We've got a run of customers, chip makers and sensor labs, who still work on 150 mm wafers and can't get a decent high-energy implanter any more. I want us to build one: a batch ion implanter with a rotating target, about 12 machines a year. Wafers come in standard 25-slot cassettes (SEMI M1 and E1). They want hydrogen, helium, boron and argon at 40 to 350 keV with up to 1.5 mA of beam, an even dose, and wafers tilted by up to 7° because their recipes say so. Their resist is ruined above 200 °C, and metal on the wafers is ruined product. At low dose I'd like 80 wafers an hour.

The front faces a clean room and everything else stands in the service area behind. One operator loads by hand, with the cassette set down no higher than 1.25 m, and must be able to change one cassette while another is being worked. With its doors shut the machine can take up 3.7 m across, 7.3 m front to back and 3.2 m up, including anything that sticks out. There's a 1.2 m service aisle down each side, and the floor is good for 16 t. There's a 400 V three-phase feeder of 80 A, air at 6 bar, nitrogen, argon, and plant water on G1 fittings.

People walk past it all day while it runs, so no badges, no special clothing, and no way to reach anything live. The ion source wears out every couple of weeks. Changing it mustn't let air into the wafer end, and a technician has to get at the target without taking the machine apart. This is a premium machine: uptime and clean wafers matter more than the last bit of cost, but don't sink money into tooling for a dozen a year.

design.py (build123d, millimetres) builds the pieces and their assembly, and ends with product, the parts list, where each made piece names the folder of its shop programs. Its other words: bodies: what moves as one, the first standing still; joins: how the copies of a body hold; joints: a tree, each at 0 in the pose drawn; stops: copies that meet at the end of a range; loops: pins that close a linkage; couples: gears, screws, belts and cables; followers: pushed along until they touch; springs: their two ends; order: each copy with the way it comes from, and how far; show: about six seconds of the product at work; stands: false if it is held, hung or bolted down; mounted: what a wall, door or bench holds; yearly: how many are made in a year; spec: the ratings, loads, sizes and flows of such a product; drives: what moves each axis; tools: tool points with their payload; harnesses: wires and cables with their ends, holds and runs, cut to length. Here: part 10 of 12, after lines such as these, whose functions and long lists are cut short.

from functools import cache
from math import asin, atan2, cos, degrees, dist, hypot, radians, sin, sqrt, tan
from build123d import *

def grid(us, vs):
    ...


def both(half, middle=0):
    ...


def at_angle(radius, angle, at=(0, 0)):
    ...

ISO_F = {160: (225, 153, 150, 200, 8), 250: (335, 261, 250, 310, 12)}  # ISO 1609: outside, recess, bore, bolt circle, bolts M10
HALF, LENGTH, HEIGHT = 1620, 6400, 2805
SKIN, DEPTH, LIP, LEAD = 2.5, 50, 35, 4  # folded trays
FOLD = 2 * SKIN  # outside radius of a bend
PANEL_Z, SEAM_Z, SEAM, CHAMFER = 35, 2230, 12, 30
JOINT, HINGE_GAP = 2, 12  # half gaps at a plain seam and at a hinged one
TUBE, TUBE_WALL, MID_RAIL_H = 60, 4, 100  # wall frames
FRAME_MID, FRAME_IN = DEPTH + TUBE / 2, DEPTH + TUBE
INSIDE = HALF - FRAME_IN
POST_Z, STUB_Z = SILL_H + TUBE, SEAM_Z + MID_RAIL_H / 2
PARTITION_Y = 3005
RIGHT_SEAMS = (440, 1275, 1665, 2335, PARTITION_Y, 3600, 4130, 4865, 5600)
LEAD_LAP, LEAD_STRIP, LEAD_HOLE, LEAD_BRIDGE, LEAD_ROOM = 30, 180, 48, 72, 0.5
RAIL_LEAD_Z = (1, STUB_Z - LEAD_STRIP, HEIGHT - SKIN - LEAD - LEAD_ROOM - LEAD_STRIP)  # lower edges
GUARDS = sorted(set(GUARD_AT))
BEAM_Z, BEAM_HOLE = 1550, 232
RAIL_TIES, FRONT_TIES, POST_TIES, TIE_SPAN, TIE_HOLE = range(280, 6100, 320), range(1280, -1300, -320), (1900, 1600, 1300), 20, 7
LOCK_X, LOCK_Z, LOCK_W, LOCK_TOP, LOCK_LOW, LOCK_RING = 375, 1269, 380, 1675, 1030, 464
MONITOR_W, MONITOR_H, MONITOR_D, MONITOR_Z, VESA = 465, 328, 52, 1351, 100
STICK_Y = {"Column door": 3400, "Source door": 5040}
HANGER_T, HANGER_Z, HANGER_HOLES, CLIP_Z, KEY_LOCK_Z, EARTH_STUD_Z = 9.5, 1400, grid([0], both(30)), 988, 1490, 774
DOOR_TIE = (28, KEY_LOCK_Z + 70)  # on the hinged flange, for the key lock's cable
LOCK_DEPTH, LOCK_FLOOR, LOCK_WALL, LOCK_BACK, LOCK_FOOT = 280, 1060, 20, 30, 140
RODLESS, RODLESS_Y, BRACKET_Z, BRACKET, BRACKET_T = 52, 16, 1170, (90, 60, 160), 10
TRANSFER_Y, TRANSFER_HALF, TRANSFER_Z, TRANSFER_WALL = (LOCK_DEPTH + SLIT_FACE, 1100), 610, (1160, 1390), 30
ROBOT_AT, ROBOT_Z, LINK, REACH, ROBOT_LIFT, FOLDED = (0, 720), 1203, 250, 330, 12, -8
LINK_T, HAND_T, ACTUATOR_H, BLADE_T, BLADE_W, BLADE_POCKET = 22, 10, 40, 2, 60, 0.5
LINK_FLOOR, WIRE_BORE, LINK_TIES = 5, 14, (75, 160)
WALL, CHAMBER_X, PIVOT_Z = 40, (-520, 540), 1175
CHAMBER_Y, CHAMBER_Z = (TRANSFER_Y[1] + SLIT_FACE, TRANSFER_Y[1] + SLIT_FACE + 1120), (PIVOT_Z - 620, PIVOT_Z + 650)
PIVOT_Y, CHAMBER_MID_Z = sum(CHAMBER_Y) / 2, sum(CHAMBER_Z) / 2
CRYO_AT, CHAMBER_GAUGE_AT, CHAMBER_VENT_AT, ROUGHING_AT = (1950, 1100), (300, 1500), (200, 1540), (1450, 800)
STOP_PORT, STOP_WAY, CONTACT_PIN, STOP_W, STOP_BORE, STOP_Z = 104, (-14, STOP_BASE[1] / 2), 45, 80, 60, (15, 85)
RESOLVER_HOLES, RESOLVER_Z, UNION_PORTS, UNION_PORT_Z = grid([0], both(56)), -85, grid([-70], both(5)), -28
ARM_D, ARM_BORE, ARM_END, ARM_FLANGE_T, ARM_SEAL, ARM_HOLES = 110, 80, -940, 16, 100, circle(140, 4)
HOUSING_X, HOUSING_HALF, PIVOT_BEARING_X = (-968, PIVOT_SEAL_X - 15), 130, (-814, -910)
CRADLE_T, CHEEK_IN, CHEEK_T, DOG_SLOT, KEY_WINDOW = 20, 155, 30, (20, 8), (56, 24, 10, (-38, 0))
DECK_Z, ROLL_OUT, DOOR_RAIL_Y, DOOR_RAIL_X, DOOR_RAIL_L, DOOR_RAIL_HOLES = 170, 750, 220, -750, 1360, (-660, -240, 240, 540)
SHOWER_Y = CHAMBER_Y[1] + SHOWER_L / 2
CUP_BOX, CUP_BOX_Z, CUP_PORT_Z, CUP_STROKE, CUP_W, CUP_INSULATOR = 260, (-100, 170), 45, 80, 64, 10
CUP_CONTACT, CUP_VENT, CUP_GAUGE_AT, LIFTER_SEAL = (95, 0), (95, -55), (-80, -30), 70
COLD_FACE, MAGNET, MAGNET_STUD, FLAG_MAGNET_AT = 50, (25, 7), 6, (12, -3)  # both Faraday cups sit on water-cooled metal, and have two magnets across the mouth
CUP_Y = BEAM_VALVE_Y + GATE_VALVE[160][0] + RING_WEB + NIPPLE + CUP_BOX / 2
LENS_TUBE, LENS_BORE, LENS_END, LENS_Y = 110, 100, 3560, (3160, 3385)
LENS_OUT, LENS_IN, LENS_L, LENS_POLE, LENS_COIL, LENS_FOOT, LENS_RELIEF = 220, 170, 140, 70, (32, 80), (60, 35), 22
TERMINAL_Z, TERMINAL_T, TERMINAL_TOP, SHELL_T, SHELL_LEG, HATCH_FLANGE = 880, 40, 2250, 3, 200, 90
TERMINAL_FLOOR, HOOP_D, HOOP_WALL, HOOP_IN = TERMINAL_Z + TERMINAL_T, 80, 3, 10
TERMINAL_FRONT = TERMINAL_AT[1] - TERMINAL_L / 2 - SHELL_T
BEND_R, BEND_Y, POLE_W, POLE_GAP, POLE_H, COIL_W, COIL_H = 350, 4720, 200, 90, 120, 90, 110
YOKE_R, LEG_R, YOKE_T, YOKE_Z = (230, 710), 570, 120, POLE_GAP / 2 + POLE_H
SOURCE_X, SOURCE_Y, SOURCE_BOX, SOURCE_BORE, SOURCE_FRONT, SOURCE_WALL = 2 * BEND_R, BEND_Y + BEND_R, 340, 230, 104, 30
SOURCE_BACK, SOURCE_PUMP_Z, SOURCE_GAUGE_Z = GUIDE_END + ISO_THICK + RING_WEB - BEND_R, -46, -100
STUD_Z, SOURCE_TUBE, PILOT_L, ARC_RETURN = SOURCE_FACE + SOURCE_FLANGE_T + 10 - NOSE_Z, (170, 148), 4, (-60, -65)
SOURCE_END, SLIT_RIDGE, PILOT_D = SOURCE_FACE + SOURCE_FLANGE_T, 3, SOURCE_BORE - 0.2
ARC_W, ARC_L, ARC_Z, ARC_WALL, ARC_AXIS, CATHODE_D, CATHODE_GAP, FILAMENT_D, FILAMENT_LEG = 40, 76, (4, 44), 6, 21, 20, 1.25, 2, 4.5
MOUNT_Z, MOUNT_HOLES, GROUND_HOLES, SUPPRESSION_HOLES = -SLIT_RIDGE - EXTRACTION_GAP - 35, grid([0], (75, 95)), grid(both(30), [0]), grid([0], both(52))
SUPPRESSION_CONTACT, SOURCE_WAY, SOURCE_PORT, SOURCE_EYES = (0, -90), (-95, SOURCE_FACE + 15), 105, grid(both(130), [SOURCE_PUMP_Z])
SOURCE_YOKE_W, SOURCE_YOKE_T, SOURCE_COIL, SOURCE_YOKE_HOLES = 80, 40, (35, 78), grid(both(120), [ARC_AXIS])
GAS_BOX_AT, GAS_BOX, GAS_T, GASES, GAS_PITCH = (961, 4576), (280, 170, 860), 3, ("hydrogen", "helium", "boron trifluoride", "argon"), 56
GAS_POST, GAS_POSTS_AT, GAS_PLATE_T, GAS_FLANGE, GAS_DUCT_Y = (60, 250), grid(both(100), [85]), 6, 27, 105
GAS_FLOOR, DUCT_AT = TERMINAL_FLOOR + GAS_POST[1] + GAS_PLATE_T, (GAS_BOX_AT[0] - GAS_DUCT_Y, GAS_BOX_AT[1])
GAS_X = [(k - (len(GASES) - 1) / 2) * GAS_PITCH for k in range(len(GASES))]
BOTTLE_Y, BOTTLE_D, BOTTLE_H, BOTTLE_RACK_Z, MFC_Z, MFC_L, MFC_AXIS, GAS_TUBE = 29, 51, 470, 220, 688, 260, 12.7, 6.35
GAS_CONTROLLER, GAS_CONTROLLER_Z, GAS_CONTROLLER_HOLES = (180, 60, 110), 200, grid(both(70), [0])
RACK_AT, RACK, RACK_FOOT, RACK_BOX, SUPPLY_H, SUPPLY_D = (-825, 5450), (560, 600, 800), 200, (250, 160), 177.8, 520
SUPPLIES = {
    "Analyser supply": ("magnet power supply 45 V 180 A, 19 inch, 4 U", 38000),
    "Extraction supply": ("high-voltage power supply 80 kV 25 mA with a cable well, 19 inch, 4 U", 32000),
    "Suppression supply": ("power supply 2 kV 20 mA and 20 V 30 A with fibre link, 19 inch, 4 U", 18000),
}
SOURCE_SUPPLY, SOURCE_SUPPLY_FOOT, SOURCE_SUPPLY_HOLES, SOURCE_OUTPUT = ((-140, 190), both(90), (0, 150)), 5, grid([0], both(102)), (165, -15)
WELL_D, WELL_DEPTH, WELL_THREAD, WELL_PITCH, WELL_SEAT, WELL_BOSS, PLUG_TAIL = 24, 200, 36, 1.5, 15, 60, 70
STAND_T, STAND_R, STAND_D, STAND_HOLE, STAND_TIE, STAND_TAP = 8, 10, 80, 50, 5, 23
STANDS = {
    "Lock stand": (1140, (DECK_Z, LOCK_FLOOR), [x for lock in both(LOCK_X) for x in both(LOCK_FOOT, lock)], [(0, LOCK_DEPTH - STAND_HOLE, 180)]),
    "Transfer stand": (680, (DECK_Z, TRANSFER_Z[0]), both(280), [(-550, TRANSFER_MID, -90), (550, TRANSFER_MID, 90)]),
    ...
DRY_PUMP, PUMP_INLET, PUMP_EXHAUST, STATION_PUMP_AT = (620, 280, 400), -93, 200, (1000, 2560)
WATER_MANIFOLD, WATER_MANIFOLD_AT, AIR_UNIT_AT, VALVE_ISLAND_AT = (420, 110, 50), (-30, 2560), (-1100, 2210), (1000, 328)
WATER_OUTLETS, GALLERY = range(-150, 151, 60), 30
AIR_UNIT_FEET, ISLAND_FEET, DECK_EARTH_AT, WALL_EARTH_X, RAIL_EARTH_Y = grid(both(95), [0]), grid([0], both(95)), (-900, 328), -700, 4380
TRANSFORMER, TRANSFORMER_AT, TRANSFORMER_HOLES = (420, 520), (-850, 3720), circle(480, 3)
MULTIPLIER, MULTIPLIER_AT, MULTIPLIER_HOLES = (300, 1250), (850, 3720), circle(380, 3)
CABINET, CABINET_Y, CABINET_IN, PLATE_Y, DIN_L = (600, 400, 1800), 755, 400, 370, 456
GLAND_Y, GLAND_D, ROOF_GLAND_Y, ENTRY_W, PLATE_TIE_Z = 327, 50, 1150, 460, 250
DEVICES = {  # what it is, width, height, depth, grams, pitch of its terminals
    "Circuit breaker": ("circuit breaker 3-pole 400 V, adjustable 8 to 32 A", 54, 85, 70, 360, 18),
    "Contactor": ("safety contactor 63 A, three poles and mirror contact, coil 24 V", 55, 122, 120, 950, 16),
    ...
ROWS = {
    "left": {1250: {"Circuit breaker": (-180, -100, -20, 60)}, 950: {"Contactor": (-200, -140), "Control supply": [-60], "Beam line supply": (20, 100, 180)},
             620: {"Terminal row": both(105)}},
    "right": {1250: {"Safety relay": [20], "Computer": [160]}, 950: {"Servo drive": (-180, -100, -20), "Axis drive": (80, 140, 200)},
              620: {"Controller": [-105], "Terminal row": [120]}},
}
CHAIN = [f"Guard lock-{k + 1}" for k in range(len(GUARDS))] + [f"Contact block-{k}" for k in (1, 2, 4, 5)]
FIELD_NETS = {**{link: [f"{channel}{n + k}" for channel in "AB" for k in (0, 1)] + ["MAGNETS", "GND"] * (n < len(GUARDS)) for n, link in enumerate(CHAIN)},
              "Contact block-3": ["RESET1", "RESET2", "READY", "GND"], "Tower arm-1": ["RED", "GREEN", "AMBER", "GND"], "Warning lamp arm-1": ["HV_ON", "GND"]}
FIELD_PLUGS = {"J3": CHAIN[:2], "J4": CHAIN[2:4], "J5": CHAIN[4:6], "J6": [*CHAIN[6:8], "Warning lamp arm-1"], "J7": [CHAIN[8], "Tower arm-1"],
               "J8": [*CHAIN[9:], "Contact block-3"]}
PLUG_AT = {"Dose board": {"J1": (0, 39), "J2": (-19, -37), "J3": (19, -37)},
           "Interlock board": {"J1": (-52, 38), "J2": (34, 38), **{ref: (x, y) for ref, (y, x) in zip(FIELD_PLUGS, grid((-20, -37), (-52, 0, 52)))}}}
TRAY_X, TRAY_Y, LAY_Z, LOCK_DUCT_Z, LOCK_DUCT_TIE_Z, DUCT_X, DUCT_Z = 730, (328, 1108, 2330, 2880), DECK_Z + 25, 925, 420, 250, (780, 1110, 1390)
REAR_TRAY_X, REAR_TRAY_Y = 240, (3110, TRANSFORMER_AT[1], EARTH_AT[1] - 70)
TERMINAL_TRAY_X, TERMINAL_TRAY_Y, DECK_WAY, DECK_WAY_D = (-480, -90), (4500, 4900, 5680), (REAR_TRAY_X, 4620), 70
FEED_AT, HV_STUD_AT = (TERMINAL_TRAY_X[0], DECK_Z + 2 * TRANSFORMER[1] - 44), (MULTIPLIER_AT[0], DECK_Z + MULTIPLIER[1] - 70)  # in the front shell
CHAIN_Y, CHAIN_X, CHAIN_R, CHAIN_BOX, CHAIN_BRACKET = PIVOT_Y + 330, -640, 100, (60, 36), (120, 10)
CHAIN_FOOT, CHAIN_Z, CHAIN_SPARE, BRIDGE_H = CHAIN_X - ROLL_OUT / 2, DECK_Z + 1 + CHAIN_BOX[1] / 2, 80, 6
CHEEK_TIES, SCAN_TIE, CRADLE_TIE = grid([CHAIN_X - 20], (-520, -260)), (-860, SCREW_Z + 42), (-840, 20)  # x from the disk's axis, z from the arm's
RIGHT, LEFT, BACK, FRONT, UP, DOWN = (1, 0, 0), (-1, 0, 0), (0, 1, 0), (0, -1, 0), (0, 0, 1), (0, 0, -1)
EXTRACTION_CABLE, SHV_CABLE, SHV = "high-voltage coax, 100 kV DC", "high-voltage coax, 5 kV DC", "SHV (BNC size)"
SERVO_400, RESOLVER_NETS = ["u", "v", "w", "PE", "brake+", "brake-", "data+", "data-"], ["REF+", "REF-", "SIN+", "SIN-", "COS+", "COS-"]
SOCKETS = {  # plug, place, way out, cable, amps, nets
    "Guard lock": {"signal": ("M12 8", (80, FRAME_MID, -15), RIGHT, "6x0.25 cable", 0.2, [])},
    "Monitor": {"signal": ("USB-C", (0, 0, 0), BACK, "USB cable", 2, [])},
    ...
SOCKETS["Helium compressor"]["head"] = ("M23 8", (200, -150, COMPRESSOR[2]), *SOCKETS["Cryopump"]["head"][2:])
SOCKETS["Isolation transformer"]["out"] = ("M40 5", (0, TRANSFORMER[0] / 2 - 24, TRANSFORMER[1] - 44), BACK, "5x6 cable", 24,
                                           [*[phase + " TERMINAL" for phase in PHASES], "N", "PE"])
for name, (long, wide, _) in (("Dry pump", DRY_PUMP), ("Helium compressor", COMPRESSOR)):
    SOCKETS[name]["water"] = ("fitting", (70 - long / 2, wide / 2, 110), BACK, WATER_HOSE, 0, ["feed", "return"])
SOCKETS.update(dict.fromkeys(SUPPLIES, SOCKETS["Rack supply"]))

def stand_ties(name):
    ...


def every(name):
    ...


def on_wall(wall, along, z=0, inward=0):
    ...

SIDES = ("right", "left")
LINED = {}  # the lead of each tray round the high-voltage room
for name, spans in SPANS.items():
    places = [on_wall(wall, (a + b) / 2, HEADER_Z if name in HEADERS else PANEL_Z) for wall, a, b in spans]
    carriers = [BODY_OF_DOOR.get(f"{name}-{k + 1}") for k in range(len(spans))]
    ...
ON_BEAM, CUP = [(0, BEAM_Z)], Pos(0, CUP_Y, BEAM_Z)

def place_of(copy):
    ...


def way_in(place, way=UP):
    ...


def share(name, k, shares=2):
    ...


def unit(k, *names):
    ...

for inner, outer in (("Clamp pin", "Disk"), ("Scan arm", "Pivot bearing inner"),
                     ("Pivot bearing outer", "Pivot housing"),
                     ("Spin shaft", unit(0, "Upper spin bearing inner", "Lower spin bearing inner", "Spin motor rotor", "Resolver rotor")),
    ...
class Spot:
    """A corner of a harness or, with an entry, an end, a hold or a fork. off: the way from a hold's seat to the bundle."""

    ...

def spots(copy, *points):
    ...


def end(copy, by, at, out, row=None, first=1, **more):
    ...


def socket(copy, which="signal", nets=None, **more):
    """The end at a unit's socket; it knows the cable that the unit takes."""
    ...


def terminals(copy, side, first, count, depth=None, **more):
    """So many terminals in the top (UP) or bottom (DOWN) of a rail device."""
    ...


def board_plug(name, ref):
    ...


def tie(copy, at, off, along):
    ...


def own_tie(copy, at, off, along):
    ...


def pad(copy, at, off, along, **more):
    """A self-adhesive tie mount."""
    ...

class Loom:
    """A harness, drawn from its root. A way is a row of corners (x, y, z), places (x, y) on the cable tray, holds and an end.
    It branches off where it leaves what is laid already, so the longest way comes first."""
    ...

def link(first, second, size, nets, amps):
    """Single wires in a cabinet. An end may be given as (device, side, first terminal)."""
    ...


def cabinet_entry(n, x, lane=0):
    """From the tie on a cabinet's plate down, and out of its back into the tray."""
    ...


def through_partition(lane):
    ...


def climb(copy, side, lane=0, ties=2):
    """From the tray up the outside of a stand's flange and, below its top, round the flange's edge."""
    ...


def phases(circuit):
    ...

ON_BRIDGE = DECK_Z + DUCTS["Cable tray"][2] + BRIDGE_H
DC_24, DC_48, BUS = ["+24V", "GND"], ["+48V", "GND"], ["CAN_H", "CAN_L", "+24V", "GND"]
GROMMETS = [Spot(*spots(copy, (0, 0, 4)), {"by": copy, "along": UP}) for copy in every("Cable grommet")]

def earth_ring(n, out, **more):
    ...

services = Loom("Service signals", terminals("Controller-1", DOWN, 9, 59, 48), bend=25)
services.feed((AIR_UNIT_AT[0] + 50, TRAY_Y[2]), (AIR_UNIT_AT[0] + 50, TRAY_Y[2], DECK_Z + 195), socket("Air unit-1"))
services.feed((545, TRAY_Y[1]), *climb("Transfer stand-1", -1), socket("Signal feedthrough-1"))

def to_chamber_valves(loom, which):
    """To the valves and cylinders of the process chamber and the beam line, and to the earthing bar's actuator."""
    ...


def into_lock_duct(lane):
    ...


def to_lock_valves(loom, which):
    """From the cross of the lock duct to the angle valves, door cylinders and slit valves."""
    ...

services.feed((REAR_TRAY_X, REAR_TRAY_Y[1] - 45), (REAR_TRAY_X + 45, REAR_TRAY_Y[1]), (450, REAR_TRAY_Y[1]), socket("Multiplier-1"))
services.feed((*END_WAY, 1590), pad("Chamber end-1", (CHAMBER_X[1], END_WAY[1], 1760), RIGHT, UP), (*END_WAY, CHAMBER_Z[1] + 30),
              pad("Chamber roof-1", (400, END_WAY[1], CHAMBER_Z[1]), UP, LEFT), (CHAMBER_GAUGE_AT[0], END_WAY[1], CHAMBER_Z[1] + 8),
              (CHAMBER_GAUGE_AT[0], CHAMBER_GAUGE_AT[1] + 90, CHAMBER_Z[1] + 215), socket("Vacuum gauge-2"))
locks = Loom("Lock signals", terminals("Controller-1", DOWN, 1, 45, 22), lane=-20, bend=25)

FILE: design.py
locks.lay(*cabinet_entry(2, -140, -20), (TRAY_X, TRAY_Y[0]), *into_lock_duct(-20), (-20, LOCK_DEPTH + 14, LOCK_DUCT_Z), (-20, LOCK_DEPTH + 14, LOCK_TOP - 55))
for k, side in enumerate((-1, 1)):
    for plug in sorted((socket(copy) for copy in unit(k, "Lock gauge", "Vent valve")), key=lambda spot: -abs(spot.at.X)):
        locks.feed((-20, LOCK_DEPTH + 14, LOCK_TOP - 55), pad(f"Lock body-{k + 1}", (side * 220, LOCK_DEPTH, LOCK_TOP - 55), BACK, RIGHT),
                   *[(plug.at.X, LOCK_DEPTH + 8, z) for z in (LOCK_TOP - 55, plug.at.Z)], plug)
to_lock_valves(locks, "signal")
locks.feed(into_lock_duct(-20)[0], *climb("Transfer stand-1", 1), socket("Vacuum gauge-1"))
locks.feed((TRAY_X, TRAY_Y[0]), (790, TRAY_Y[0], LAY_Z), socket("Valve island-1"))
Loom("Valve supply", terminals("Terminal row-3", DOWN, 1, 2), lane=-10, bend=25).feed(
    *cabinet_entry(2, 180, -10), (TRAY_X, TRAY_Y[0]), pad("Front deck-1", (810, TRAY_Y[0] - 10, DECK_Z), UP, RIGHT), socket("Valve island-1", "power"))

high_voltage = Loom("High-voltage feed", terminals("Terminal row-2", DOWN, 24, 8), lane=10, bend=55)
high_voltage.feed(*cabinet_entry(1, 180, 10), *grid(both(TRAY_X), [TRAY_Y[1]]), (TRAY_X, TRAY_Y[3]), *through_partition(10), (REAR_TRAY_X, REAR_TRAY_Y[1]),
                  (-380, REAR_TRAY_Y[1]), socket("Isolation transformer-1", "power"))
high_voltage.feed((REAR_TRAY_X, REAR_TRAY_Y[1]), (400, REAR_TRAY_Y[1]), socket("Multiplier-1", "power"))

# The scan, pivot and spin motors: through the chain to the chamber door, and on through the pivot's bore to the spin head
CHEEK_Y, CRADLE_Y = PIVOT_Y + CHEEK_IN + CHEEK_T, PIVOT_Y + HOUSING_HALF + CRADLE_T
servos = Loom("Disk drives", cabinet_entry(2, -100)[0], bend=50)
DRIVE_ENDS = [servos.lay(*spots("Cabinet-2", (-100, PLATE_Y - 10, PLATE_TIE_Z + 70), (-100, PLATE_Y - 130, 540), (-100, PLATE_Y - 250, 760)),
                         end(copy, "Micro-Fit 2x5", (0, -7.5 - DEVICES["Servo drive"][3], 0), FRONT, keyed="labels", fitted_in_place=True))
              for copy in every("Servo drive")]
CHAIN_ENDS = [tie("Cable tray-1", (CHAIN_FOOT - 30, CHAIN_Y, ON_BRIDGE), UP, RIGHT), own_tie("Chain bracket-1", (-30, 0, 0), UP, RIGHT)]
ON_CHEEK = [tie("Rear cheek-1", (x, CHEEK_Y, PIVOT_Z + z), BACK, way) for (x, z), way in zip([*CHEEK_TIES, SCAN_TIE], (UP, UP, LEFT))]
ON_CRADLE, AT_HEAD = tie("Rear cradle-1", (CRADLE_TIE[0], CRADLE_Y, PIVOT_Z + CRADLE_TIE[1]), BACK, LEFT), socket("Spin motor stator-1", "motor", pitch=1)
IN_ARM = pad("Scan arm-1", (-190, PIVOT_Y, PIVOT_Z + ARM_BORE / 2), DOWN, RIGHT, after="Arm flange-1")
CHAIN_ENDS[1].entry["chain"], ON_CRADLE.entry["free"] = round(ROLL_OUT / 2 + radians(180) * CHAIN_R + 2 * (CHAIN_SPARE + 30)), 425
servos.feed(*cabinet_entry(2, -100)[1:], (TRAY_X, TRAY_Y[2]), (-1290, TRAY_Y[2]), (-1290, CHAIN_Y), *CHAIN_ENDS, (CHAIN_X - 120, CHAIN_Y, 385),
            (CHAIN_X - 90, CHAIN_Y - 70, 500), *ON_CHEEK[:2], (CHAIN_X - 20, CHEEK_Y + 40, ON_CRADLE.at.Z), ON_CRADLE, (-1230, CRADLE_Y + 8, ON_CRADLE.at.Z),
            (-1230, PIVOT_Y, PIVOT_Z), (ARM_END, PIVOT_Y, PIVOT_Z), IN_ARM, AT_HEAD, first=DRIVE_ENDS[0])
servos.feed((-930, CRADLE_Y + 8, ON_CRADLE.at.Z), (-980, CRADLE_Y + 8, PIVOT_Z + 220), socket("Pivot motor-1", "motor", fitted_in_place=True), first=DRIVE_ENDS[1])
servos.feed(ON_CHEEK[0], (CHAIN_X - 20, CHEEK_Y + 20, ON_CHEEK[2].at.Z), ON_CHEEK[2], (-1160, CHEEK_Y + 20, ON_CHEEK[2].at.Z),
            socket("Scan motor-1", "motor", fitted_in_place=True), first=DRIVE_ENDS[2])
LIMIT_END = servos.lay(*spots("Cabinet-2", (-100, PLATE_Y - 10, PLATE_TIE_Z + 60)), terminals("Controller-1", DOWN, 47, 6, 22))
for limit, hold, way in zip(every("Limit switch"), ON_CHEEK[::2], ((0, 25, 80), (-110, 30, 0))):
    plug = socket(limit)
    servos.feed(hold, hold.at + way, plug.leaves(70) + (way[0], 0, -way[2]), plug.leaves(70), plug, first=LIMIT_END)


def outlet(n):
    """A feed and a return of the water manifold."""
    return end("Water manifold-1", "fitting", (WATER_OUTLETS[n], 0, WATER_MANIFOLD[2]), UP, BACK, pitch=2 * GALLERY)


def from_outlet(n, tray):
    x, y, way = WATER_MANIFOLD_AT[0] + WATER_OUTLETS[n], WATER_MANIFOLD_AT[1], 1 if tray > WATER_MANIFOLD_AT[1] else -1
    return [(x, y, DECK_Z + 190), (x, tray - way * 50, DECK_Z + 190), (x + (70 if n else -70), tray)]


DISK_WATER = servos.lay(*from_outlet(0, TRAY_Y[2])[::-1], outlet(0))
UNION_END = servos.lay(IN_ARM, *spots("Spin housing-1", (UNION_PORTS[0][0] - 2, 0, 5), (UNION_PORTS[0][0] - 2, 0, RESOLVER_Z)),
                       end("Water union-1", "fitting", (UNION_PORTS[0][0], 0, UNION_PORT_Z), UP, BACK, pitch=10, after="Water union-1"))
servos.series([UNION_END], "PU hose 6x4", "DISK WATER", first=DISK_WATER)
resolver = Loom("Resolver", end("Spin motor stator-1", "solder", (-57.5, 0, 62), LEFT, pitch=1.5), "Resolver-1", bend=6)
resolver.wire(resolver.lay(*spots("Spin housing-1", (-74, 0, 17), (-74, 0, RESOLVER_Z - 10)), end("Resolver-1", "lead", (-63, 0, -10), LEFT, pitch=1)),
              "AWG26 PTFE", RESOLVER_NETS, 0.05)

# The motors of the lifts, the orienter and the robot; inside the transfer chamber, the robot's arm and the edge sensor
MOTORS = [(1, "Lift motor-1", "motor"), (1, "Lift motor-2", "motor"), (1, "Orienter motor-1", "motor"), (2, "Robot column-1", "lift"), (2, "Robot column-1", "shoulder"),
          (3, "Robot column-1", "elbow"), (3, "Robot column-1", "wrist")]
for k, (n, copy, which) in enumerate(MOTORS):
    plug, lane, x = socket(copy, which), 15 - 9 * (k % 4), 20 * [m for m in MOTORS if m[0] == n].index(MOTORS[k]) - 20
    motor = Loom(f"{copy} {which}", end(f"Axis drive-{n}", "Micro-Fit 2x4", (x, -7.5 - DEVICES["Axis drive"][3], -x), FRONT, keyed="labels"), lane=lane, bend=50)
    x += ROWS["right"][950]["Axis drive"][n - 1]
    way = {"Lift": [(TRAY_X, TRAY_Y[0]), (plug.at.X - lane, TRAY_Y[0])], "Orienter": [(TRAY_X, TRAY_Y[1]), *climb("Transfer stand-1", -1, lane)],
           "Robot": [(TRAY_X, TRAY_Y[1]), (0, TRAY_Y[1]), (0, ROBOT_AT[1] - lane)]}[copy.split()[0]]
    motor.feed(*spots("Cabinet-2", (x, PLATE_Y - 190, 860), (x, PLATE_Y - 90, 560), (x, PLATE_Y - 6, PLATE_TIE_Z + 70)),
               *cabinet_entry(2, x, lane), *way, plug)

ARM_NETS = {axis: [f"Robot column-1 {net}" for net in SOCKETS["Robot column"][axis][-1] if "brake" not in net] for axis in ("elbow", "wrist")}
for n, (start, top, arm, nets) in enumerate((("Robot shaft-1", ROBOT_Z - TRANSFER_Z[0], "Robot link-1", ARM_NETS["elbow"] + ARM_NETS["wrist"]),
                                             ("Arm actuator output-1", 0, "Robot link-2", ARM_NETS["wrist"])), 1):
    wires = Loom(arm, end(start, "lead", (-4, 0, top - 8), UP, pitch=0.9), f"Arm actuator-{n}", bend=7)
    wires.wire(wires.lay(*spots(arm, (-4, 0, LINK_FLOOR + 5)), *[own_tie(arm, (x, 0, LINK_FLOOR), UP, RIGHT) for x in LINK_TIES],
                         *spots(arm, (LINK_TIES[1] + 15, 0, LINK_FLOOR + 3), (LINK - 58, 0, LINK_T + 16)),
                         end(f"Arm actuator-{n}", f"DF11 2x{(len(nets) + 1) // 2}", (-35, 0, 16), LEFT)), "AWG26 PTFE", nets, 1)
sensor = Loom("Edge sensor", end("Edge sensor-1", "lead", (-110, 10, 45), BACK, pitch=1), "Edge sensor-1", bend=12)
sensor.wire(sensor.lay(*spots("Signal feedthrough-1", (0, 0, -TRANSFER_WALL - 45)), end("Signal feedthrough-1", "solder", (0, 0, -TRANSFER_WALL - 4), DOWN, pitch=3)),
            "AWG26 PTFE", [net for net in socket("Signal feedthrough-1").takes[1] if net], 0.1)


# Air at 6 bar, and nitrogen to vent the locks
def island(y, z):
    return end("Valve island-1", "fitting", (-50, y, z), LEFT, pitch=7)


def bulkhead(n):
    return end(f"Gas bulkhead-{n}", "fitting", (0, 0, -35), DOWN, pitch=8, after="@left wall")


Loom("Plant air", bulkhead(1), "@left wall", bend=70).feed(socket("Air unit-1", "in"))
air = Loom("Air main", island(20, 38), lane=10, bend=45)
air.feed((TRAY_X, TRAY_Y[0]), (TRAY_X, TRAY_Y[2]), (-700, TRAY_Y[2]), (-800, TRAY_Y[2], LAY_Z + 70), socket("Air unit-1", "out"))
air = Loom("Lock air", island(0, 17), lane=20, bend=25, cover="ties")
air.lay((TRAY_X + 40, TRAY_Y[0]), *into_lock_duct(20), (20, LOCK_DEPTH + SOCKETS["Slit valve"]["air"][1][1], LOCK_DUCT_Z + 10))
to_lock_valves(air, "air")
for k, (cylinder, clamp) in enumerate(zip(every("Door cylinder"), every("Door clamp"))):  # a hanging loop follows each door clamp
    side = 1 if k % 2 else -1
    air.feed(*spots(cylinder, (0, 190, -85), (side * 34, 110, -70), (side * 34, 55, -10)), pad(cylinder, *spots(cylinder, (side * RODLESS / 2, 55, 100)), (side, 0, 0), UP),
             *spots(cylinder, (side * 36, 58, 220), (side * 60, 5, 220)),
             pad("Upper centre panel-1", *spots(cylinder, (side * 60, 0, 170)), BACK, DOWN, after="Upper centre panel-1"),
             *spots(cylinder, (side * 60, 8, -85), (0, 8, -85)), socket(clamp, "air", free=335, after=clamp))
air = Loom("Chamber air", island(-42, 38), lane=-10, bend=25, cover="ties")
air.lay((TRAY_X, TRAY_Y[0]), (TRAY_X, TRAY_Y[1]))
to_chamber_valves(air, "air")
nitrogen = Loom("Nitrogen", bulkhead(2), bend=30)
nitrogen.lay((-1430, TRAY_Y[2]), (TRAY_X, TRAY_Y[2]), (TRAY_X, TRAY_Y[0]), *into_lock_duct(0), (0, LOCK_DEPTH + 20, LOCK_TOP + 8))
for k, side in enumerate((-1, 1)):
    vent = socket(f"Vent valve-{k + 1}", "gas")
    nitrogen.feed((0, LOCK_DEPTH + 20, LOCK_TOP + 8), pad(f"Lock body-{k + 1}", (side * 205, LOCK_DEPTH - 12, LOCK_TOP), UP, RIGHT),
                  (vent.at.X, LOCK_DEPTH - 12, vent.at.Z), vent)

# The guards, buttons, lamps and monitor: out of the control cabinet's top, and round the walls on the mid rails
def on_rail(wall, along, z=SEAM_Z):
    return on_wall(wall, along, z, FRAME_IN + 12 + LEAD * (along > PARTITION_Y)).position


def along_rail(wall, start, stop):
    """From tie to tie, and over the partition's rail."""
    ways, rail = (way_in(on_wall(wall, 0), BACK), way_in(on_wall(wall, 0), RIGHT)), f"{wall.title() if wall in SIDES else 'Cross'} mid rail-1"
    way = {s: pad(share("Side rail lead", SIDES.index(wall))[1], on_wall(wall, s, SEAM_Z, FRAME_IN + LEAD).position, *ways) if s > PARTITION_Y
           else tie(rail, on_wall(wall, s, SEAM_Z, FRAME_IN).position, *ways) for s in (RAIL_TIES if wall in SIDES else FRONT_TIES)}
    way.update({s: on_rail(wall, s, z) for gap, z in ((45, STUB_Z + 22), (125, SEAM_Z)) for s in both(gap, PARTITION_Y)})
    return [way[s] for s in sorted(way, reverse=stop < start) if min(start, stop) < s < max(start, stop)] + [on_rail(wall, stop)]


def round_walls(wall, stop):
    """From the grommet to that place on a side wall."""
    way = [(GROMMETS[1].at.X, CABINET_Y, SEAM_Z), on_rail("right", CABINET_Y)]
    if wall == "right":
        return way + along_rail(wall, CABINET_Y, stop)
    return way + along_rail("right", CABINET_Y, FRAME_IN + 12) + along_rail("front", INSIDE, 12 - INSIDE) + along_rail(wall, FRAME_IN, stop)


def down_post(copy, ties):
    return [own_tie(copy, (0, TUBE / 2, z), BACK, UP) for z in POST_TIES[:ties]]


def down_lead(copy, x, y, off, pads):
    return [pad(copy, (x, y, POST_Z + z), off, UP) for z in POST_TIES[:pads]]


def field_way(copy):
    """The way to a device of the interlock board."""
    name, n = copy.rpartition("-")[0], int(copy.rpartition("-")[2])
    if name == "Guard lock":
        wall, y = GUARDS[n - 1]
        plug, out = socket(copy, nets=FIELD_NETS[copy]), 1 if wall == "right" else -1  # the plug lies along the wall, under the rail
        if y > PARTITION_Y:  # under the edge of the rail's lead
            low = RAIL_LEAD_Z[1] - 30
            return [*round_walls(wall, y + out * 300), on_rail(wall, y + out * 235, low), *[on_wall(wall, y + out * 200, z, FRAME_MID).position for z in (low, plug.at.Z)], plug]
        return [*round_walls(wall, y + out * 300), on_rail(wall, y + out * 240, plug.at.Z), plug.leaves(40), plug]
    if name == "Contact block":
        plug = end(copy, "ferrule", (15 if n == 2 else -15, 0, 30), RIGHT if n == 2 else LEFT, pitch=6)
        hinge, way = (PARTITION_Y, 1) if n == 1 else (RIGHT_SEAMS[8], -1)
        post = ("Jamb lead-1", INSIDE - TUBE / 2, hinge + TUBE / 2 + LEAD, BACK) if n == 1 else ("Post lead-2", INSIDE - LEAD, hinge, LEFT)
        down = round_walls("right", hinge + 45 * (n == 1))[:-1 if n == 1 else None] + [on_rail("right", hinge + 45, STUB_Z + 22)] * (n == 1)
        if n > 2:
            return [*down, *down_lead(*post, 3), on_rail("right", hinge, plug.at.Z), on_rail("right", hinge + LEAD_STRIP / 2 + 20, plug.at.Z), plug]
        on_door = pad(LINED[list(STICK_Y)[n - 1] + "-1"], (HALF - DOOR_TIE[0], hinge + way * (HINGE_GAP + FOLD + 1 + LEAD), DOOR_TIE[1]), (0, way, 0), UP)
        on_door.entry["free"], aside = ((510, 60), (570, 115))[n - 1]
        slack = [(INSIDE - 35, hinge + way * aside, DOOR_TIE[1] + 300), (INSIDE + 30, hinge + way * (aside + 50), DOOR_TIE[1] + 160)]
        return [*down, *down_lead(*post, 1), *slack, on_door, (on_door.at.X, on_door.at.Y, KEY_LOCK_Z),
                pad(on_door.entry["on"], (HALF - SKIN - LEAD, hinge + way * 200, KEY_LOCK_Z), LEFT, BACK), plug]
    post, y, way = ("Header post-1", FRAME_MID, 1) if name == "Tower arm" else ("Header post-3", LENGTH - FRAME_MID, -1)
    plug = end(copy, "screw", (0, 10, 0), BACK, pitch=1.8)
    up_post = [pad(post, (INSIDE + 14, y + way * TUBE / 2, STUB_Z + z), (0, way, 0), UP) for z in ((130, 330) if way > 0 else (130, 230))]
    y, turn = up_post[0].at.Y, plug.leaves(30)
    round_post = [(INSIDE + 14, y, plug.at.Z - 80), (INSIDE - 25, y, plug.at.Z - 50), (INSIDE - 25, turn.Y, plug.at.Z)] if way > 0 else [(turn.X, y, plug.at.Z)]
    return [*round_walls("right", y + way * 90), on_rail("right", y + way * 30, STUB_Z + 20), *up_post, *round_post, turn, plug]


guards = Loom("Guards and console", GROMMETS[1], "@front wall", bend=30)
FIELD_ENDS = {copy: guards.lay(*field_way(copy)) for copy in ["Warning lamp arm-1", *CHAIN[::-1], "Contact block-3", "Tower arm-1"]}
RAIL_EARTH = guards.lay(on_rail("right", RAIL_EARTH_Y - 180), on_rail("right", RAIL_EARTH_Y - 80, STUB_Z + 12), earth_ring(5, LEFT, after="Earth stud-5"))
for n, (door, y) in enumerate(STICK_Y.items(), 1):  # each stick's stud is bonded across its door's hinge
    way = field_way(f"Contact block-{n}")[:-1]
    down = (way[-1].at.Y + y) / 2
    ring = end(f"Earth stud-{n}", "ring M5", (0, 0, -SKIN), (0, *at_angle(1, -20)), DOWN)
    guards.lay(way[-1], (way[-1].at.X, down, KEY_LOCK_Z), *[pad(LINED[door + "-1"], (HALF - SKIN - LEAD, down, z), LEFT, UP) for z in (1300, 1050)],
               (HALF - 18, y, EARTH_STUD_Z + 110), ring)
    RAIL_EARTH.pin = 1
    guards.wire(ring, "2.5 mm2", ["PE"], 0, RAIL_EARTH)
BELOW_GROMMET = spots("Cabinet-2", (0, GLAND_Y, CABINET[2] - 100))
for ref, copies in FIELD_PLUGS.items():
    plug = board_plug("Interlock board", ref)
    out = plug.leaves(70 + PLUG_AT["Interlock board"][ref][1])
    guards.lay(*BELOW_GROMMET, out + (0, 0, 70), out, plug)
    for copy in copies:
        guards.cable(FIELD_ENDS[copy], f"{max(len(FIELD_NETS[copy]), 4)}x0.25 cable", FIELD_NETS[copy], 0.2, plug)
USB = guards.lay(*BELOW_GROMMET, *spots("Computer-1", (0, -80, 250)), end("Computer-1", "USB-C", (0, -80, DEVICES["Computer"][2] / 2), UP))
guards.feed(*round_walls("right", FRAME_IN + 12), *down_post("End post-2", 2), (INSIDE - TUBE / 2, FRAME_IN + 8, MONITOR_Z + 240),
            (INSIDE - TUBE - 20, FRAME_IN + 8, MONITOR_Z + 140), socket("Monitor-1"), first=USB)


# The beam line: dose leads, lenses, plasma guns and the cryopump's head
def up_chamber(wall, x, top=BEAM_Z):
    """From the tray up the chamber's front (0) or back (1)."""
    way = [pad(f"Chamber {('front', 'back')[wall]}-1", (x, CHAMBER_Y[wall], z), (FRONT, BACK)[wall], UP, after="@process chamber")
           for z in range(620, top, 280)]
    return [(x, TRAY_Y[1 + wall], LAY_Z), *way]


for k, ref in enumerate(("J2", "J3")):
    plug, x = board_plug("Dose board", ref), 20 * k - 20
    dose = Loom(("Beam stop lead", "Cup lead")[k], plug, bend=30)
    dose.lay(plug.leaves(40), *spots("Cabinet-2", *[(x, PLATE_Y - y, z) for y, z in ((110, 1420), (230, 1100), (230, 760), (100, 520), (8, PLATE_TIE_Z + 70))]),
             *cabinet_entry(2, x), (TRAY_X, TRAY_Y[1]))
    if k:
        dose.feed(*grid([TRAY_X], TRAY_Y[1::2]), *climb("Cup stand-1", -1, 0, 4), (-160, CUP_Y, BEAM_Z - 80),
                  pad("Cup housing-1", (-CUP_BOX / 2, CUP_Y + 60, BEAM_Z + 60), LEFT, UP), (-CUP_BOX / 2 - 8, CUP_Y + 90, BEAM_Z + 260),
                  (CUP_CONTACT[0], CUP_Y + 90, BEAM_Z + 260), socket("Current feedthrough-2"))
    else:
        plug = socket("Current feedthrough-1")
        dose.feed((TRAY_X, TRAY_Y[1]), *up_chamber(0, 260), (260, CHAMBER_Y[0] - 20, plug.at.Z), plug.leaves(36) + (90, 0, 0), plug)
inner = Loom("Flag cup wire", end("Current feedthrough-2", "lead", (0, 0, -CONTACT_PIN), DOWN), "Current feedthrough-2", bend=12)
inner.wire(inner.lay(*spots("Cup housing-1", (CUP_CONTACT[0], 0, CUP_W / 2 + 2)), end("Cup insulator-2", "weld", (COLD_FACE / 2, 0, 2), RIGHT, free=150)),
           "AWG26 PTFE", ["CUP"], 0.02)
inner = Loom("Suppression wire", end("Current feedthrough-3", "lead", (0, 0, -CONTACT_PIN), DOWN), "Current feedthrough-3", bend=10)
inner.wire(inner.lay(*spots("Source chamber-1", (0, -90, SUPPRESSION_CONTACT[1]), (0, -90, MOUNT_Z + 31)),
                     end("Suppression electrode-1", "ring M4", (*SUPPRESSION_HOLES[0], 6), FRONT, UP, free=135)), "AWG26 PTFE", ["SUPPRESSION"], 0.02)

beam = Loom("Beam line supplies", cabinet_entry(1, 120)[0], bend=30, cover="ties")
SUPPLY_ENDS = [beam.lay(*spots("Cabinet-1", (120, PLATE_Y - 10, PLATE_TIE_Z + 70), (120, PLATE_Y - 92, 540), (120, PLATE_Y - 92, 720)), terminals(copy, DOWN, 1, 2))
               for copy in every("Beam line supply")]
LENS_GAP, LENS_RING = sum(LENS_Y) / 2, LENS_OUT + 40
beam.lay(*cabinet_entry(1, 120)[1:], *grid(both(TRAY_X), [TRAY_Y[1]]), (TRAY_X, TRAY_Y[3]), *through_partition(0), (REAR_TRAY_X, LENS_Y[1] - 10),
         *[own_tie("Lens stand-2", (STANDS["Lens stand"][0] / 2, STAND_TIE, z), RIGHT, UP) for z in stand_ties("Lens stand")], (LENS_RING, LENS_GAP, BEAM_Z - LENS_OUT))
LENS_ENDS, last = ([], []), (LENS_RING, LENS_GAP, BEAM_Z - LENS_OUT)
for k, n in enumerate((1, 4, 3, 2)):  # round the gap between the lenses; neighbouring coils are connected against each other
    ring = [(x, LENS_GAP, z) for x, z in (at_angle(LENS_RING, 90 * k + turn, ON_BEAM[0]) for turn in (-105, -75, -50))]
    fork = Spot(ring[2], {"along": (Vector(ring[2]) - ring[1]).normalized()}) if k else Spot((LENS_RING, LENS_GAP, BEAM_Z - 170), {"along": UP})
    last = beam.lay(last, *ring[:2 * bool(k)], fork)
    for lens, side in enumerate((1, -1)):
        LENS_ENDS[lens].append(beam.lay(fork, end(f"Lens coil-{n + 4 * lens}", "lead", (LENS_IN, -25, side * (LENS_L / 2 + 20)), RIGHT, pitch=8)))
for lens, ends in enumerate(LENS_ENDS):
    beam.series(ends, "4 mm2", f"LENS{lens + 1}", 15, SUPPLY_ENDS[lens])
argon = Loom("Argon", bulkhead(3), bend=25)
argon.lay((-1430, TRAY_Y[2]), (400, TRAY_Y[2]))
for gun, side in zip(every("Plasma gun"), (-1, 1)):
    for loom, which, x, first in ((beam, "power", 360, SUPPLY_ENDS[2]), (argon, "gas", 400, None)):
        plug, SUPPLY_ENDS[2].pin = socket(gun, which), 1
        loom.feed(*[(TRAY_X, TRAY_Y[2])] * bool(first), *up_chamber(1, side * x), (side * x, CHAMBER_Y[1] + 8, plug.at.Z),
                  (side * x, SHOWER_Y, plug.at.Z), plug, first=first)
bus = Loom("Supply bus", terminals("Axis drive-3", DOWN, 8, 4), lane=-10, bend=30)
bus.cable(bus.lay(*spots("Cabinet-2", (220, PLATE_Y - 80, 540), (220, PLATE_Y - 8, PLATE_TIE_Z + 70)), *cabinet_entry(2, 220, -10), *grid(both(-TRAY_X), [TRAY_Y[1]]),
                  *cabinet_entry(1, 20, -10)[::-1], *spots("Cabinet-1", (20, PLATE_Y - 8, PLATE_TIE_Z + 70), (20, PLATE_Y - 92, 540)),
                  terminals("Beam line supply-1", DOWN, 4, 2)), "4x0.25 screened cable", BUS[:2], 0.05)
for a, b in zip(every("Beam line supply"), every("Beam line supply")[1:]):
    link((a, DOWN, 8), (b, DOWN, 4), "0.5 mm2", BUS[:2], 0.05)
COLD_HEAD = socket("Cryopump-1", "head")
head = Loom("Cold head", socket("Helium compressor-1", "head"), bend=45)
head.feed(COLD_HEAD.leaves(54) - (0, 40, 110), COLD_HEAD)

# Up to the terminal, which stands at 320 kV: the two transformers in cascade, the multiplier's lead and the fibres
IN_TERMINAL, RACK_STEP = {"level": TERMINAL_FLOOR + 25}, every("Supply screw")[-1]
SPINE_X, SPINE_Y = TERMINAL_TRAY_X[1], TERMINAL_TRAY_Y[1]


def rack_box(x, by="ferrule", **more):
    return end("Supply rack-1", by, (x, SUPPLY_D, RACK[2] + RACK_BOX[1] / 2), BACK, **more)


def down_rack(top, out=120):
    """From an end at the rack's back down into the tray."""
    x, y, z = top.at + (out, 0, 0)
    return [(x, y, z), *[(x, y, TERMINAL_FLOOR + 120)] * (z > TERMINAL_FLOOR + 250), (SPINE_X, y - 90, IN_TERMINAL["level"])]


def through_deck(side):
    """From the front tray to the rear one, up through the terminal's deck, and into its tray."""
    x, y = DECK_WAY[0] + side * (DECK_WAY_D / 2 - 8), DECK_WAY[1]
    return [*through_partition(0), (x, y, LAY_Z), pad("Terminal deck-1", (x + 8 * side, y, TERMINAL_Z + TERMINAL_T / 2), (-side, 0, 0), UP),
            (x, y, TERMINAL_FLOOR + 90), (x, SPINE_Y - 20, TERMINAL_FLOOR + 90)]


cascade = Loom("Transformer cascade", socket("Isolation transformer-1", "out"), bend=70)
CASCADE = socket("Isolation transformer-2", "power", [*phases("CASCADE"), "SCREEN"])
cascade.feed((CASCADE.leaves(84).X, cascade.root.leaves(84).Y, DECK_Z + TRANSFORMER[1]), CASCADE)
feed = Loom("Terminal feed", socket("Isolation transformer-2", "out"), bend=60, **IN_TERMINAL)
SEALED = pad("Cable grommet-4", GROMMETS[3].at - (0, 0, 12), UP, BACK)
UP_RACK = [pad("Supply rack-1", *spots("Supply rack-1", (28 - RACK[0] / 2, RACK[1], z)), RIGHT, UP) for z in (250, 500, 750)]
feed.cable(feed.lay(SEALED.at - (0, 170, 0), SEALED, SEALED.at + (0, 130, 0), (FEED_AT[0], TERMINAL_TRAY_Y[0] + 60), (FEED_AT[0], SPINE_Y),
                    (SPINE_X, SPINE_Y), (SPINE_X, 5770), UP_RACK[0].at - (0, 0, 80), *UP_RACK, UP_RACK[2].at + (0, 0, 130), rack_box(-240, pitch=8)), *feed.root.takes)
stack = Loom("Multiplier lead", end("Multiplier-1", "screw", (0, MULTIPLIER[0] / 2 + 100, HV_STUD_AT[1] - DECK_Z), BACK), bend=25)
stack.wire(stack.lay((HV_STUD_AT[0], TERMINAL_FRONT - 90, HV_STUD_AT[1] + 60), earth_ring(6, BACK)), "6 mm2", ["TERMINAL"], 0.01)
fibres = Loom("Fibre link", end("Controller-1", "LC", (90, -DEVICES["Controller"][3] - 7.5, 0), FRONT), bend=40)
FIBRE_NODE = rack_box(30, "LC")
fibres.cable(fibres.lay(*spots("Cabinet-2", (-15, PLATE_Y - 165, 480), (-40, PLATE_Y - 8, PLATE_TIE_Z + 70)), *cabinet_entry(2, -40), (TRAY_X, TRAY_Y[3]), *through_deck(1),
                        *[(x, SPINE_Y, IN_TERMINAL["level"]) for x in (180, SPINE_X)], *down_rack(FIBRE_NODE, 100)[::-1], FIBRE_NODE), "fibre", [], 0)

# In the terminal: from the rack's distribution box to its supplies, the pumps, the gauge and the source transformer
for which, root, bend in (("power", rack_box(-150, pitch=5), 40), ("signal", rack_box(-40, pitch=1.5), 28)):
    loom, pump, turbo = Loom("Terminal " + which, root, RACK_STEP, bend=bend, **IN_TERMINAL), socket("Dry pump-2", which), socket("Turbopump-3", which)
    for plug in (pump, turbo):
        plug.takes = (plug.takes[0], [net.replace("PUMPS", "TERMINAL") for net in plug.takes[1]], plug.takes[2])
    loom.feed(*down_rack(root, 130), (SPINE_X, SPINE_Y), (pump.at.X - 70, SPINE_Y), (pump.at.X, SPINE_Y + 20, pump.at.Z), pump)
    if which == "power":
        plug = socket("Source transformer-1", which)
        loom.feed((pump.at.X - 150, SPINE_Y), (pump.at.X - 30, SPINE_Y - 15, TERMINAL_FLOOR + 75), (plug.at.X, SPINE_Y - 45, TERMINAL_FLOOR + 75), plug)
    for name in SUPPLIES:
        plug = socket(name + "-1", which)
        loom.feed((root.at.X + 130, root.at.Y, plug.at.Z + 20), plug)
    loom.feed((root.at.X + 130, root.at.Y, TERMINAL_FLOOR + 160), (SPINE_X, TERMINAL_TRAY_Y[2], TERMINAL_FLOOR + 90), (SPINE_X + 140, TERMINAL_TRAY_Y[2]), (660, TERMINAL_TRAY_Y[2]), (turbo.at.X + bend, 5590, TERMINAL_FLOOR + 170),
              pad("Dry pump-2", (turbo.at.X + bend, place_of("Dry pump-2").position.Y + DRY_PUMP[1] / 2, TERMINAL_FLOOR + 300), BACK, UP), turbo)
RISER = (SOURCE_X + SOURCE_BACK - 30, SOURCE_Y - SOURCE_BOX / 2 - 60)  # up past the source chamber, well clear of the gas box and the source supply
for plug in (socket(copy) for copy in ("Manipulator-1", "Vent valve-5", "Vacuum gauge-3")):
    loom.feed((RISER[0] - 90, SPINE_Y), (RISER[0] - 40, SPINE_Y, TERMINAL_FLOOR + 110), (*RISER, TERMINAL_FLOOR + 200), (*RISER, plug.at.Z), plug)


def up_source_valve(which, lane):
    plug = socket("Beam valve-2", which)
    side = pad("Beam valve-2", (1 - ISO_F[160][0] / 2, plug.at.Y + lane, BEAM_Z + 200), LEFT, UP)
    return [(-170, side.at.Y, BEAM_Z - 150), side.at - (0, 0, 70), side, side.at + (-8, 0, 60), (side.at.X - 12, side.at.Y, plug.at.Z), plug]


loom.feed((SPINE_X, SPINE_Y + 60), (SPINE_X - 60, SPINE_Y), *grid(TERMINAL_TRAY_X[:1], (SPINE_Y, 4660)), (TERMINAL_TRAY_X[0], 4620, TERMINAL_FLOOR + 120),
          *up_source_valve("signal", 10))
air.feed((REAR_TRAY_X, DECK_WAY[1] - 120), *through_deck(-1)[3:-1], pad("Terminal deck-1", (-60, 4500, TERMINAL_FLOOR), UP, LEFT), (-170, 4500, TERMINAL_FLOOR + 8),
         *up_source_valve("air", -10))


# The vent valves of the process chamber, the beam line and the source; the beam line's gauge; the electron trap
def up_partition(x):
    y = PARTITION_Y - TUBE / 2 - SKIN - LEAD
    return [(x, TRAY_Y[3]), (x, TRAY_Y[3], 300), (x, y - 8, 400), *[pad("Partition lead-1", (x, y, z), FRONT, UP) for z in range(480, 1700, 295)]]


for loom, which, lane in ((nitrogen, "gas", 0), (services, "signal", 25)):
    x, plug = CHAMBER_VENT_AT[0] + lane, socket("Vent valve-4", which)
    loom.feed(*up_chamber(1, x, CHAMBER_Z[1]), (x, CHAMBER_Y[1] + 8, CHAMBER_Z[1] + 30), *[pad("Chamber roof-1", (x, y, CHAMBER_Z[1]), UP, FRONT) for y in (2080, 1800)],
              socket("Vent valve-3", which))
    loom.feed(*grid([TRAY_X], TRAY_Y[2:]), *up_partition(420 + lane), *[(420 + lane, y, plug.at.Z) for y in (PARTITION_Y - 45, plug.at.Y)], plug)
VENT_WAY, plug = (SOURCE_X - 50, SOURCE_Y - SOURCE_BOX / 2), socket("Vent valve-5", "gas")
nitrogen.feed((440, TRAY_Y[3]), *through_deck(1), *[(x, SPINE_Y - 8, IN_TERMINAL["level"]) for x in (360, VENT_WAY[0])],
              *[pad("Source chamber-1", (*VENT_WAY, z), FRONT, UP) for z in both(110, BEAM_Z)], (VENT_WAY[0], plug.at.Y - 55, plug.at.Z), plug.leaves(55), plug)
plug = socket("Vacuum gauge-4")
services.feed(climb("Cup stand-1", -1, 0, 4)[-1], plug.leaves(30) - (0, 0, 110), plug)
trap, plug = Loom("Trap lead", socket("Multiplier-1", "trap"), bend=35), socket("Current feedthrough-4")
UP_STAND = [own_tie("Lens stand-3", (STANDS["Lens stand"][0] / 2, STAND_TIE, z), RIGHT, UP) for z in stand_ties("Lens stand")]
trap.feed(UP_STAND[0].at - (0, 0, 90), *UP_STAND, plug.leaves(42) + (UP_STAND[0].at.X, 0, 0), plug)

# The gas box and the source supply stand at the source's potential. Fibres are their only signal links with the rack
GAS_RISER = GAS_BOX[1] - GAS_T - GAS_CONTROLLER[1] / 2


def gas_controller(x, by, out, **more):
    return end("Gas controller-1", by, (x, -GAS_CONTROLLER[1] / 2, out[2] * GAS_CONTROLLER[2] / 2), out, **more)


def source_output(y, by, **more):
    return end("Source supply-1", by, (SOURCE_OUTPUT[0], y, SOURCE_OUTPUT[1]), DOWN, BACK, after=every("Source supply screw")[-1], **more)


def under_gas_box(plug):
    return [(plug.at.X - 60, SPINE_Y), (plug.at.X, SPINE_Y - 20, TERMINAL_FLOOR + 90), (plug.at.X, plug.at.Y, TERMINAL_FLOOR + 90), plug]


gas = Loom("Gas valves", gas_controller(0, "ferrule", UP, pitch=2.5), every("Flow controller screw")[-1], bend=20)
GAS_WAY = spots("Gas box-1", (0, GAS_RISER, 315), *[(GAS_X[0] - 40, GAS_RISER, z) for z in (330, 422, MFC_Z)])
for name, way in (("Flow controller", GAS_WAY), ("Gas bottle", GAS_WAY[2:3])):
    for plug in (socket(copy) for copy in every(name)[::-1]):
        x, y, z = plug.leaves(1.2 * gas.bend) if name == "Flow controller" else (way[0].X, plug.at.Y, plug.at.Z)
        gas.feed(*way, (x, way[-1].Y, z), (x, y, z), plug)
for name, x, plug in (("Gas box fibre", 60, gas_controller(8, "LC", DOWN)), ("Source supply fibre", 90, source_output(-62, "LC"))):
    fibres = Loom(name, rack_box(x, "LC"), RACK_STEP, bend=40, **IN_TERMINAL)
    fibres.cable(fibres.lay(*down_rack(fibres.root, 100), pad("Terminal tray-1", (SPINE_X, SPINE_Y + 300 - x, TERMINAL_FLOOR + 1), UP, FRONT), (SPINE_X, SPINE_Y),
                            pad("Terminal tray-1", (340 + x, SPINE_Y, TERMINAL_FLOOR + 1), UP, RIGHT), *under_gas_box(plug)), "fibre", [], 0)


def output(name, x, pitch):
    """Studs on a rack supply's back."""
    return end(name + " supply-1", "screw", (x, SUPPLY_D + 20, SUPPLY_H / 2), BACK, pitch=pitch)


def analyser_ends(loom, by, angle, *way):
    """Up the inside of the bend to both coils."""
    inside = BEND_R - POLE_W / 2 - COIL_W - 10
    plugs = [end(copy, by, (*at_angle(inside, turn), YOKE_Z - COIL_H / 2), (*at_angle(-1, turn), 0), UP, pitch=24)
             for copy, turn in zip(every("Analyser coil"), (90 - angle, angle))]
    low, top = (plug.leaves(1.3 * loom.bend) for plug in plugs)
    return [loom.lay(*way, (top.X, top.Y, TERMINAL_FLOOR + 220), top, plugs[1]), loom.lay(low, plugs[0])]


magnet = Loom("Analyser leads", output("Analyser", 140, 30), RACK_STEP, bend=50, cover="ties", **IN_TERMINAL)
magnet.series(analyser_ends(magnet, "screw", 30, *down_rack(magnet.root, 170), (SPINE_X, SPINE_Y), (260, SPINE_Y)), "50 mm2 silicone", "ANALYSER", 180)

# The 80 kV of extraction go from well to well in a screened cable. It has a way of its own, under the analyser and over the tray; its screen is the return
EXTRACTION_X, UNDER_YOKE = 170, BEAM_Z - YOKE_Z - YOKE_T
WELLS = [end(plug, "mould", (0, 0, PLUG_TAIL), UP, on=copy, drawn=plug) for plug, copy in zip(every("Extraction plug"), ("Extraction supply-1", "Source transformer-1"))]
extraction = Loom("Extraction cable", WELLS[0], RACK_STEP, bend=110)
extraction.cable(extraction.lay((EXTRACTION_X, WELLS[0].at.Y, WELLS[0].at.Z + 10), *[pad("Analyser yoke-1", (EXTRACTION_X, y, UNDER_YOKE), DOWN, FRONT) for y in (5150, 5020)],
                                (EXTRACTION_X, 4950, UNDER_YOKE - 10), (EXTRACTION_X - 20, 4740, WELLS[1].at.Z), (EXTRACTION_X - 20, WELLS[1].at.Y, WELLS[1].at.Z), WELLS[1]),
                 EXTRACTION_CABLE, [], 0.025)
secondary = Loom("Source feed", socket("Source transformer-1", "out"), RACK_STEP, bend=45)
secondary.feed(secondary.root.leaves(75), socket("Source supply-1", "power"))
# These leads have only the supply's own 420 V between them. They touch nothing but the gas box, which shares their potential, and keep 120 of air to the terminal
source = Loom("Source leads", source_output(39, "screw", pitch=20), RACK_STEP, bend=50, cover="ties")
LEADS_X, LEADS_Z, GAS_BOX_SIDE = GAS_BOX_AT[0] - 26, GAS_FLOOR - GAS_PLATE_T - 14, GAS_BOX_AT[1] + GAS_BOX[0] / 2
BESIDE_SOURCE = Spot((SOURCE_X + SOURCE_END + 12, SOURCE_Y - 190, BEAM_Z + 80), {"along": BACK})
source.lay(*[(x, source.root.at.Y, LEADS_Z) for x in (source.root.at.X, LEADS_X)], pad("Gas box plate-1", (LEADS_X, GAS_BOX_SIDE - 25, GAS_FLOOR - GAS_PLATE_T), DOWN, BACK),
           (LEADS_X, GAS_BOX_SIDE + 65, LEADS_Z), *[pad("Gas box-1", (LEADS_X, GAS_BOX_SIDE, z), BACK, UP) for z in (GAS_FLOOR + 200, BEAM_Z - 20)],
           (LEADS_X, GAS_BOX_SIDE + 12, BESIDE_SOURCE.at.Z), BESIDE_SOURCE.at - (0, 50, 0), BESIDE_SOURCE)


def to_source(copy, ring, level, turn, crank=0, **more):
    """Flat across the back of the source's flange."""
    return source.lay(BESIDE_SOURCE, end(copy, ring, (0, 0, level), (*at_angle(cos(radians(crank)), turn), sin(radians(crank))), UP, **more))


REPELLER, CATHODE, *FILAMENT = (to_source(copy, "ring M6", STUD_Z, turn, mm2=50) for copy, turn in zip(every("Source feedthrough"), (160, 212, 175, 140)))
BODY = to_source(every("Arc return screw")[0], "ring M5", 0, 125, crank=20, mm2=10)
for stud, net in zip(FILAMENT, ("FILAMENT+", "FILAMENT-")):
    source.wire(stud, "50 mm2 silicone", [net], 170)
source.wire(CATHODE, "4 mm2 silicone", ["CATHODE"], 8)
source.wire(BODY, "4 mm2 silicone", ["EXTRACTION"], 8)  # the arc's return, which the supply ties to its case
CATHODE.pin = 1
source.wire(REPELLER, "4 mm2 silicone", ["CATHODE"], 1, CATHODE)
gas, plug = Loom("Gas box feed", source_output(-20, "screw", pitch=8), RACK_STEP, bend=20), gas_controller(-20, "screw", DOWN, pitch=8)
gas.wire(gas.lay(*[(x, plug.at.Y, LEADS_Z) for x in (gas.root.at.X, plug.at.X)], plug), "1.5 mm2", ["+24V GAS", "0V GAS", "EXTRACTION"], 4)
coils = Loom("Source magnet and suppression", output("Suppression", 170, 12), RACK_STEP, bend=30, cover="ties", **IN_TERMINAL)
BY_SOURCE = (SOURCE_X + SOURCE_BACK + 20, SOURCE_Y - SOURCE_BOX / 2 - 8)
LOW_COIL, TOP_COIL = (Spot((SOURCE_X + ARC_AXIS - SOURCE_YOKE_W / 2 - 3 - SOURCE_COIL[0], SOURCE_Y - 30, z), {"on": copy, "by": "lead", "out": LEFT, "row": UP, "pitch": 10})
                      for copy, z in zip(every("Source coil"), both(SOURCE_BOX / 2 + 45, BEAM_Z)))
coils.lay(*down_rack(coils.root), (SPINE_X, SPINE_Y), BY_SOURCE, (*BY_SOURCE, LOW_COIL.at.Z + 40),
          *[pad("Source chamber-1", (BY_SOURCE[0], BY_SOURCE[1] + 8, z), FRONT, UP) for z in both(130, BEAM_Z)], (*BY_SOURCE, TOP_COIL.at.Z - 10),
          (TOP_COIL.at.X - 30, BY_SOURCE[1], TOP_COIL.at.Z - 10), TOP_COIL)
coils.series([TOP_COIL, coils.lay((*BY_SOURCE, LOW_COIL.at.Z), LOW_COIL)], "4 mm2 silicone", "SOURCE MAGNET", 30)
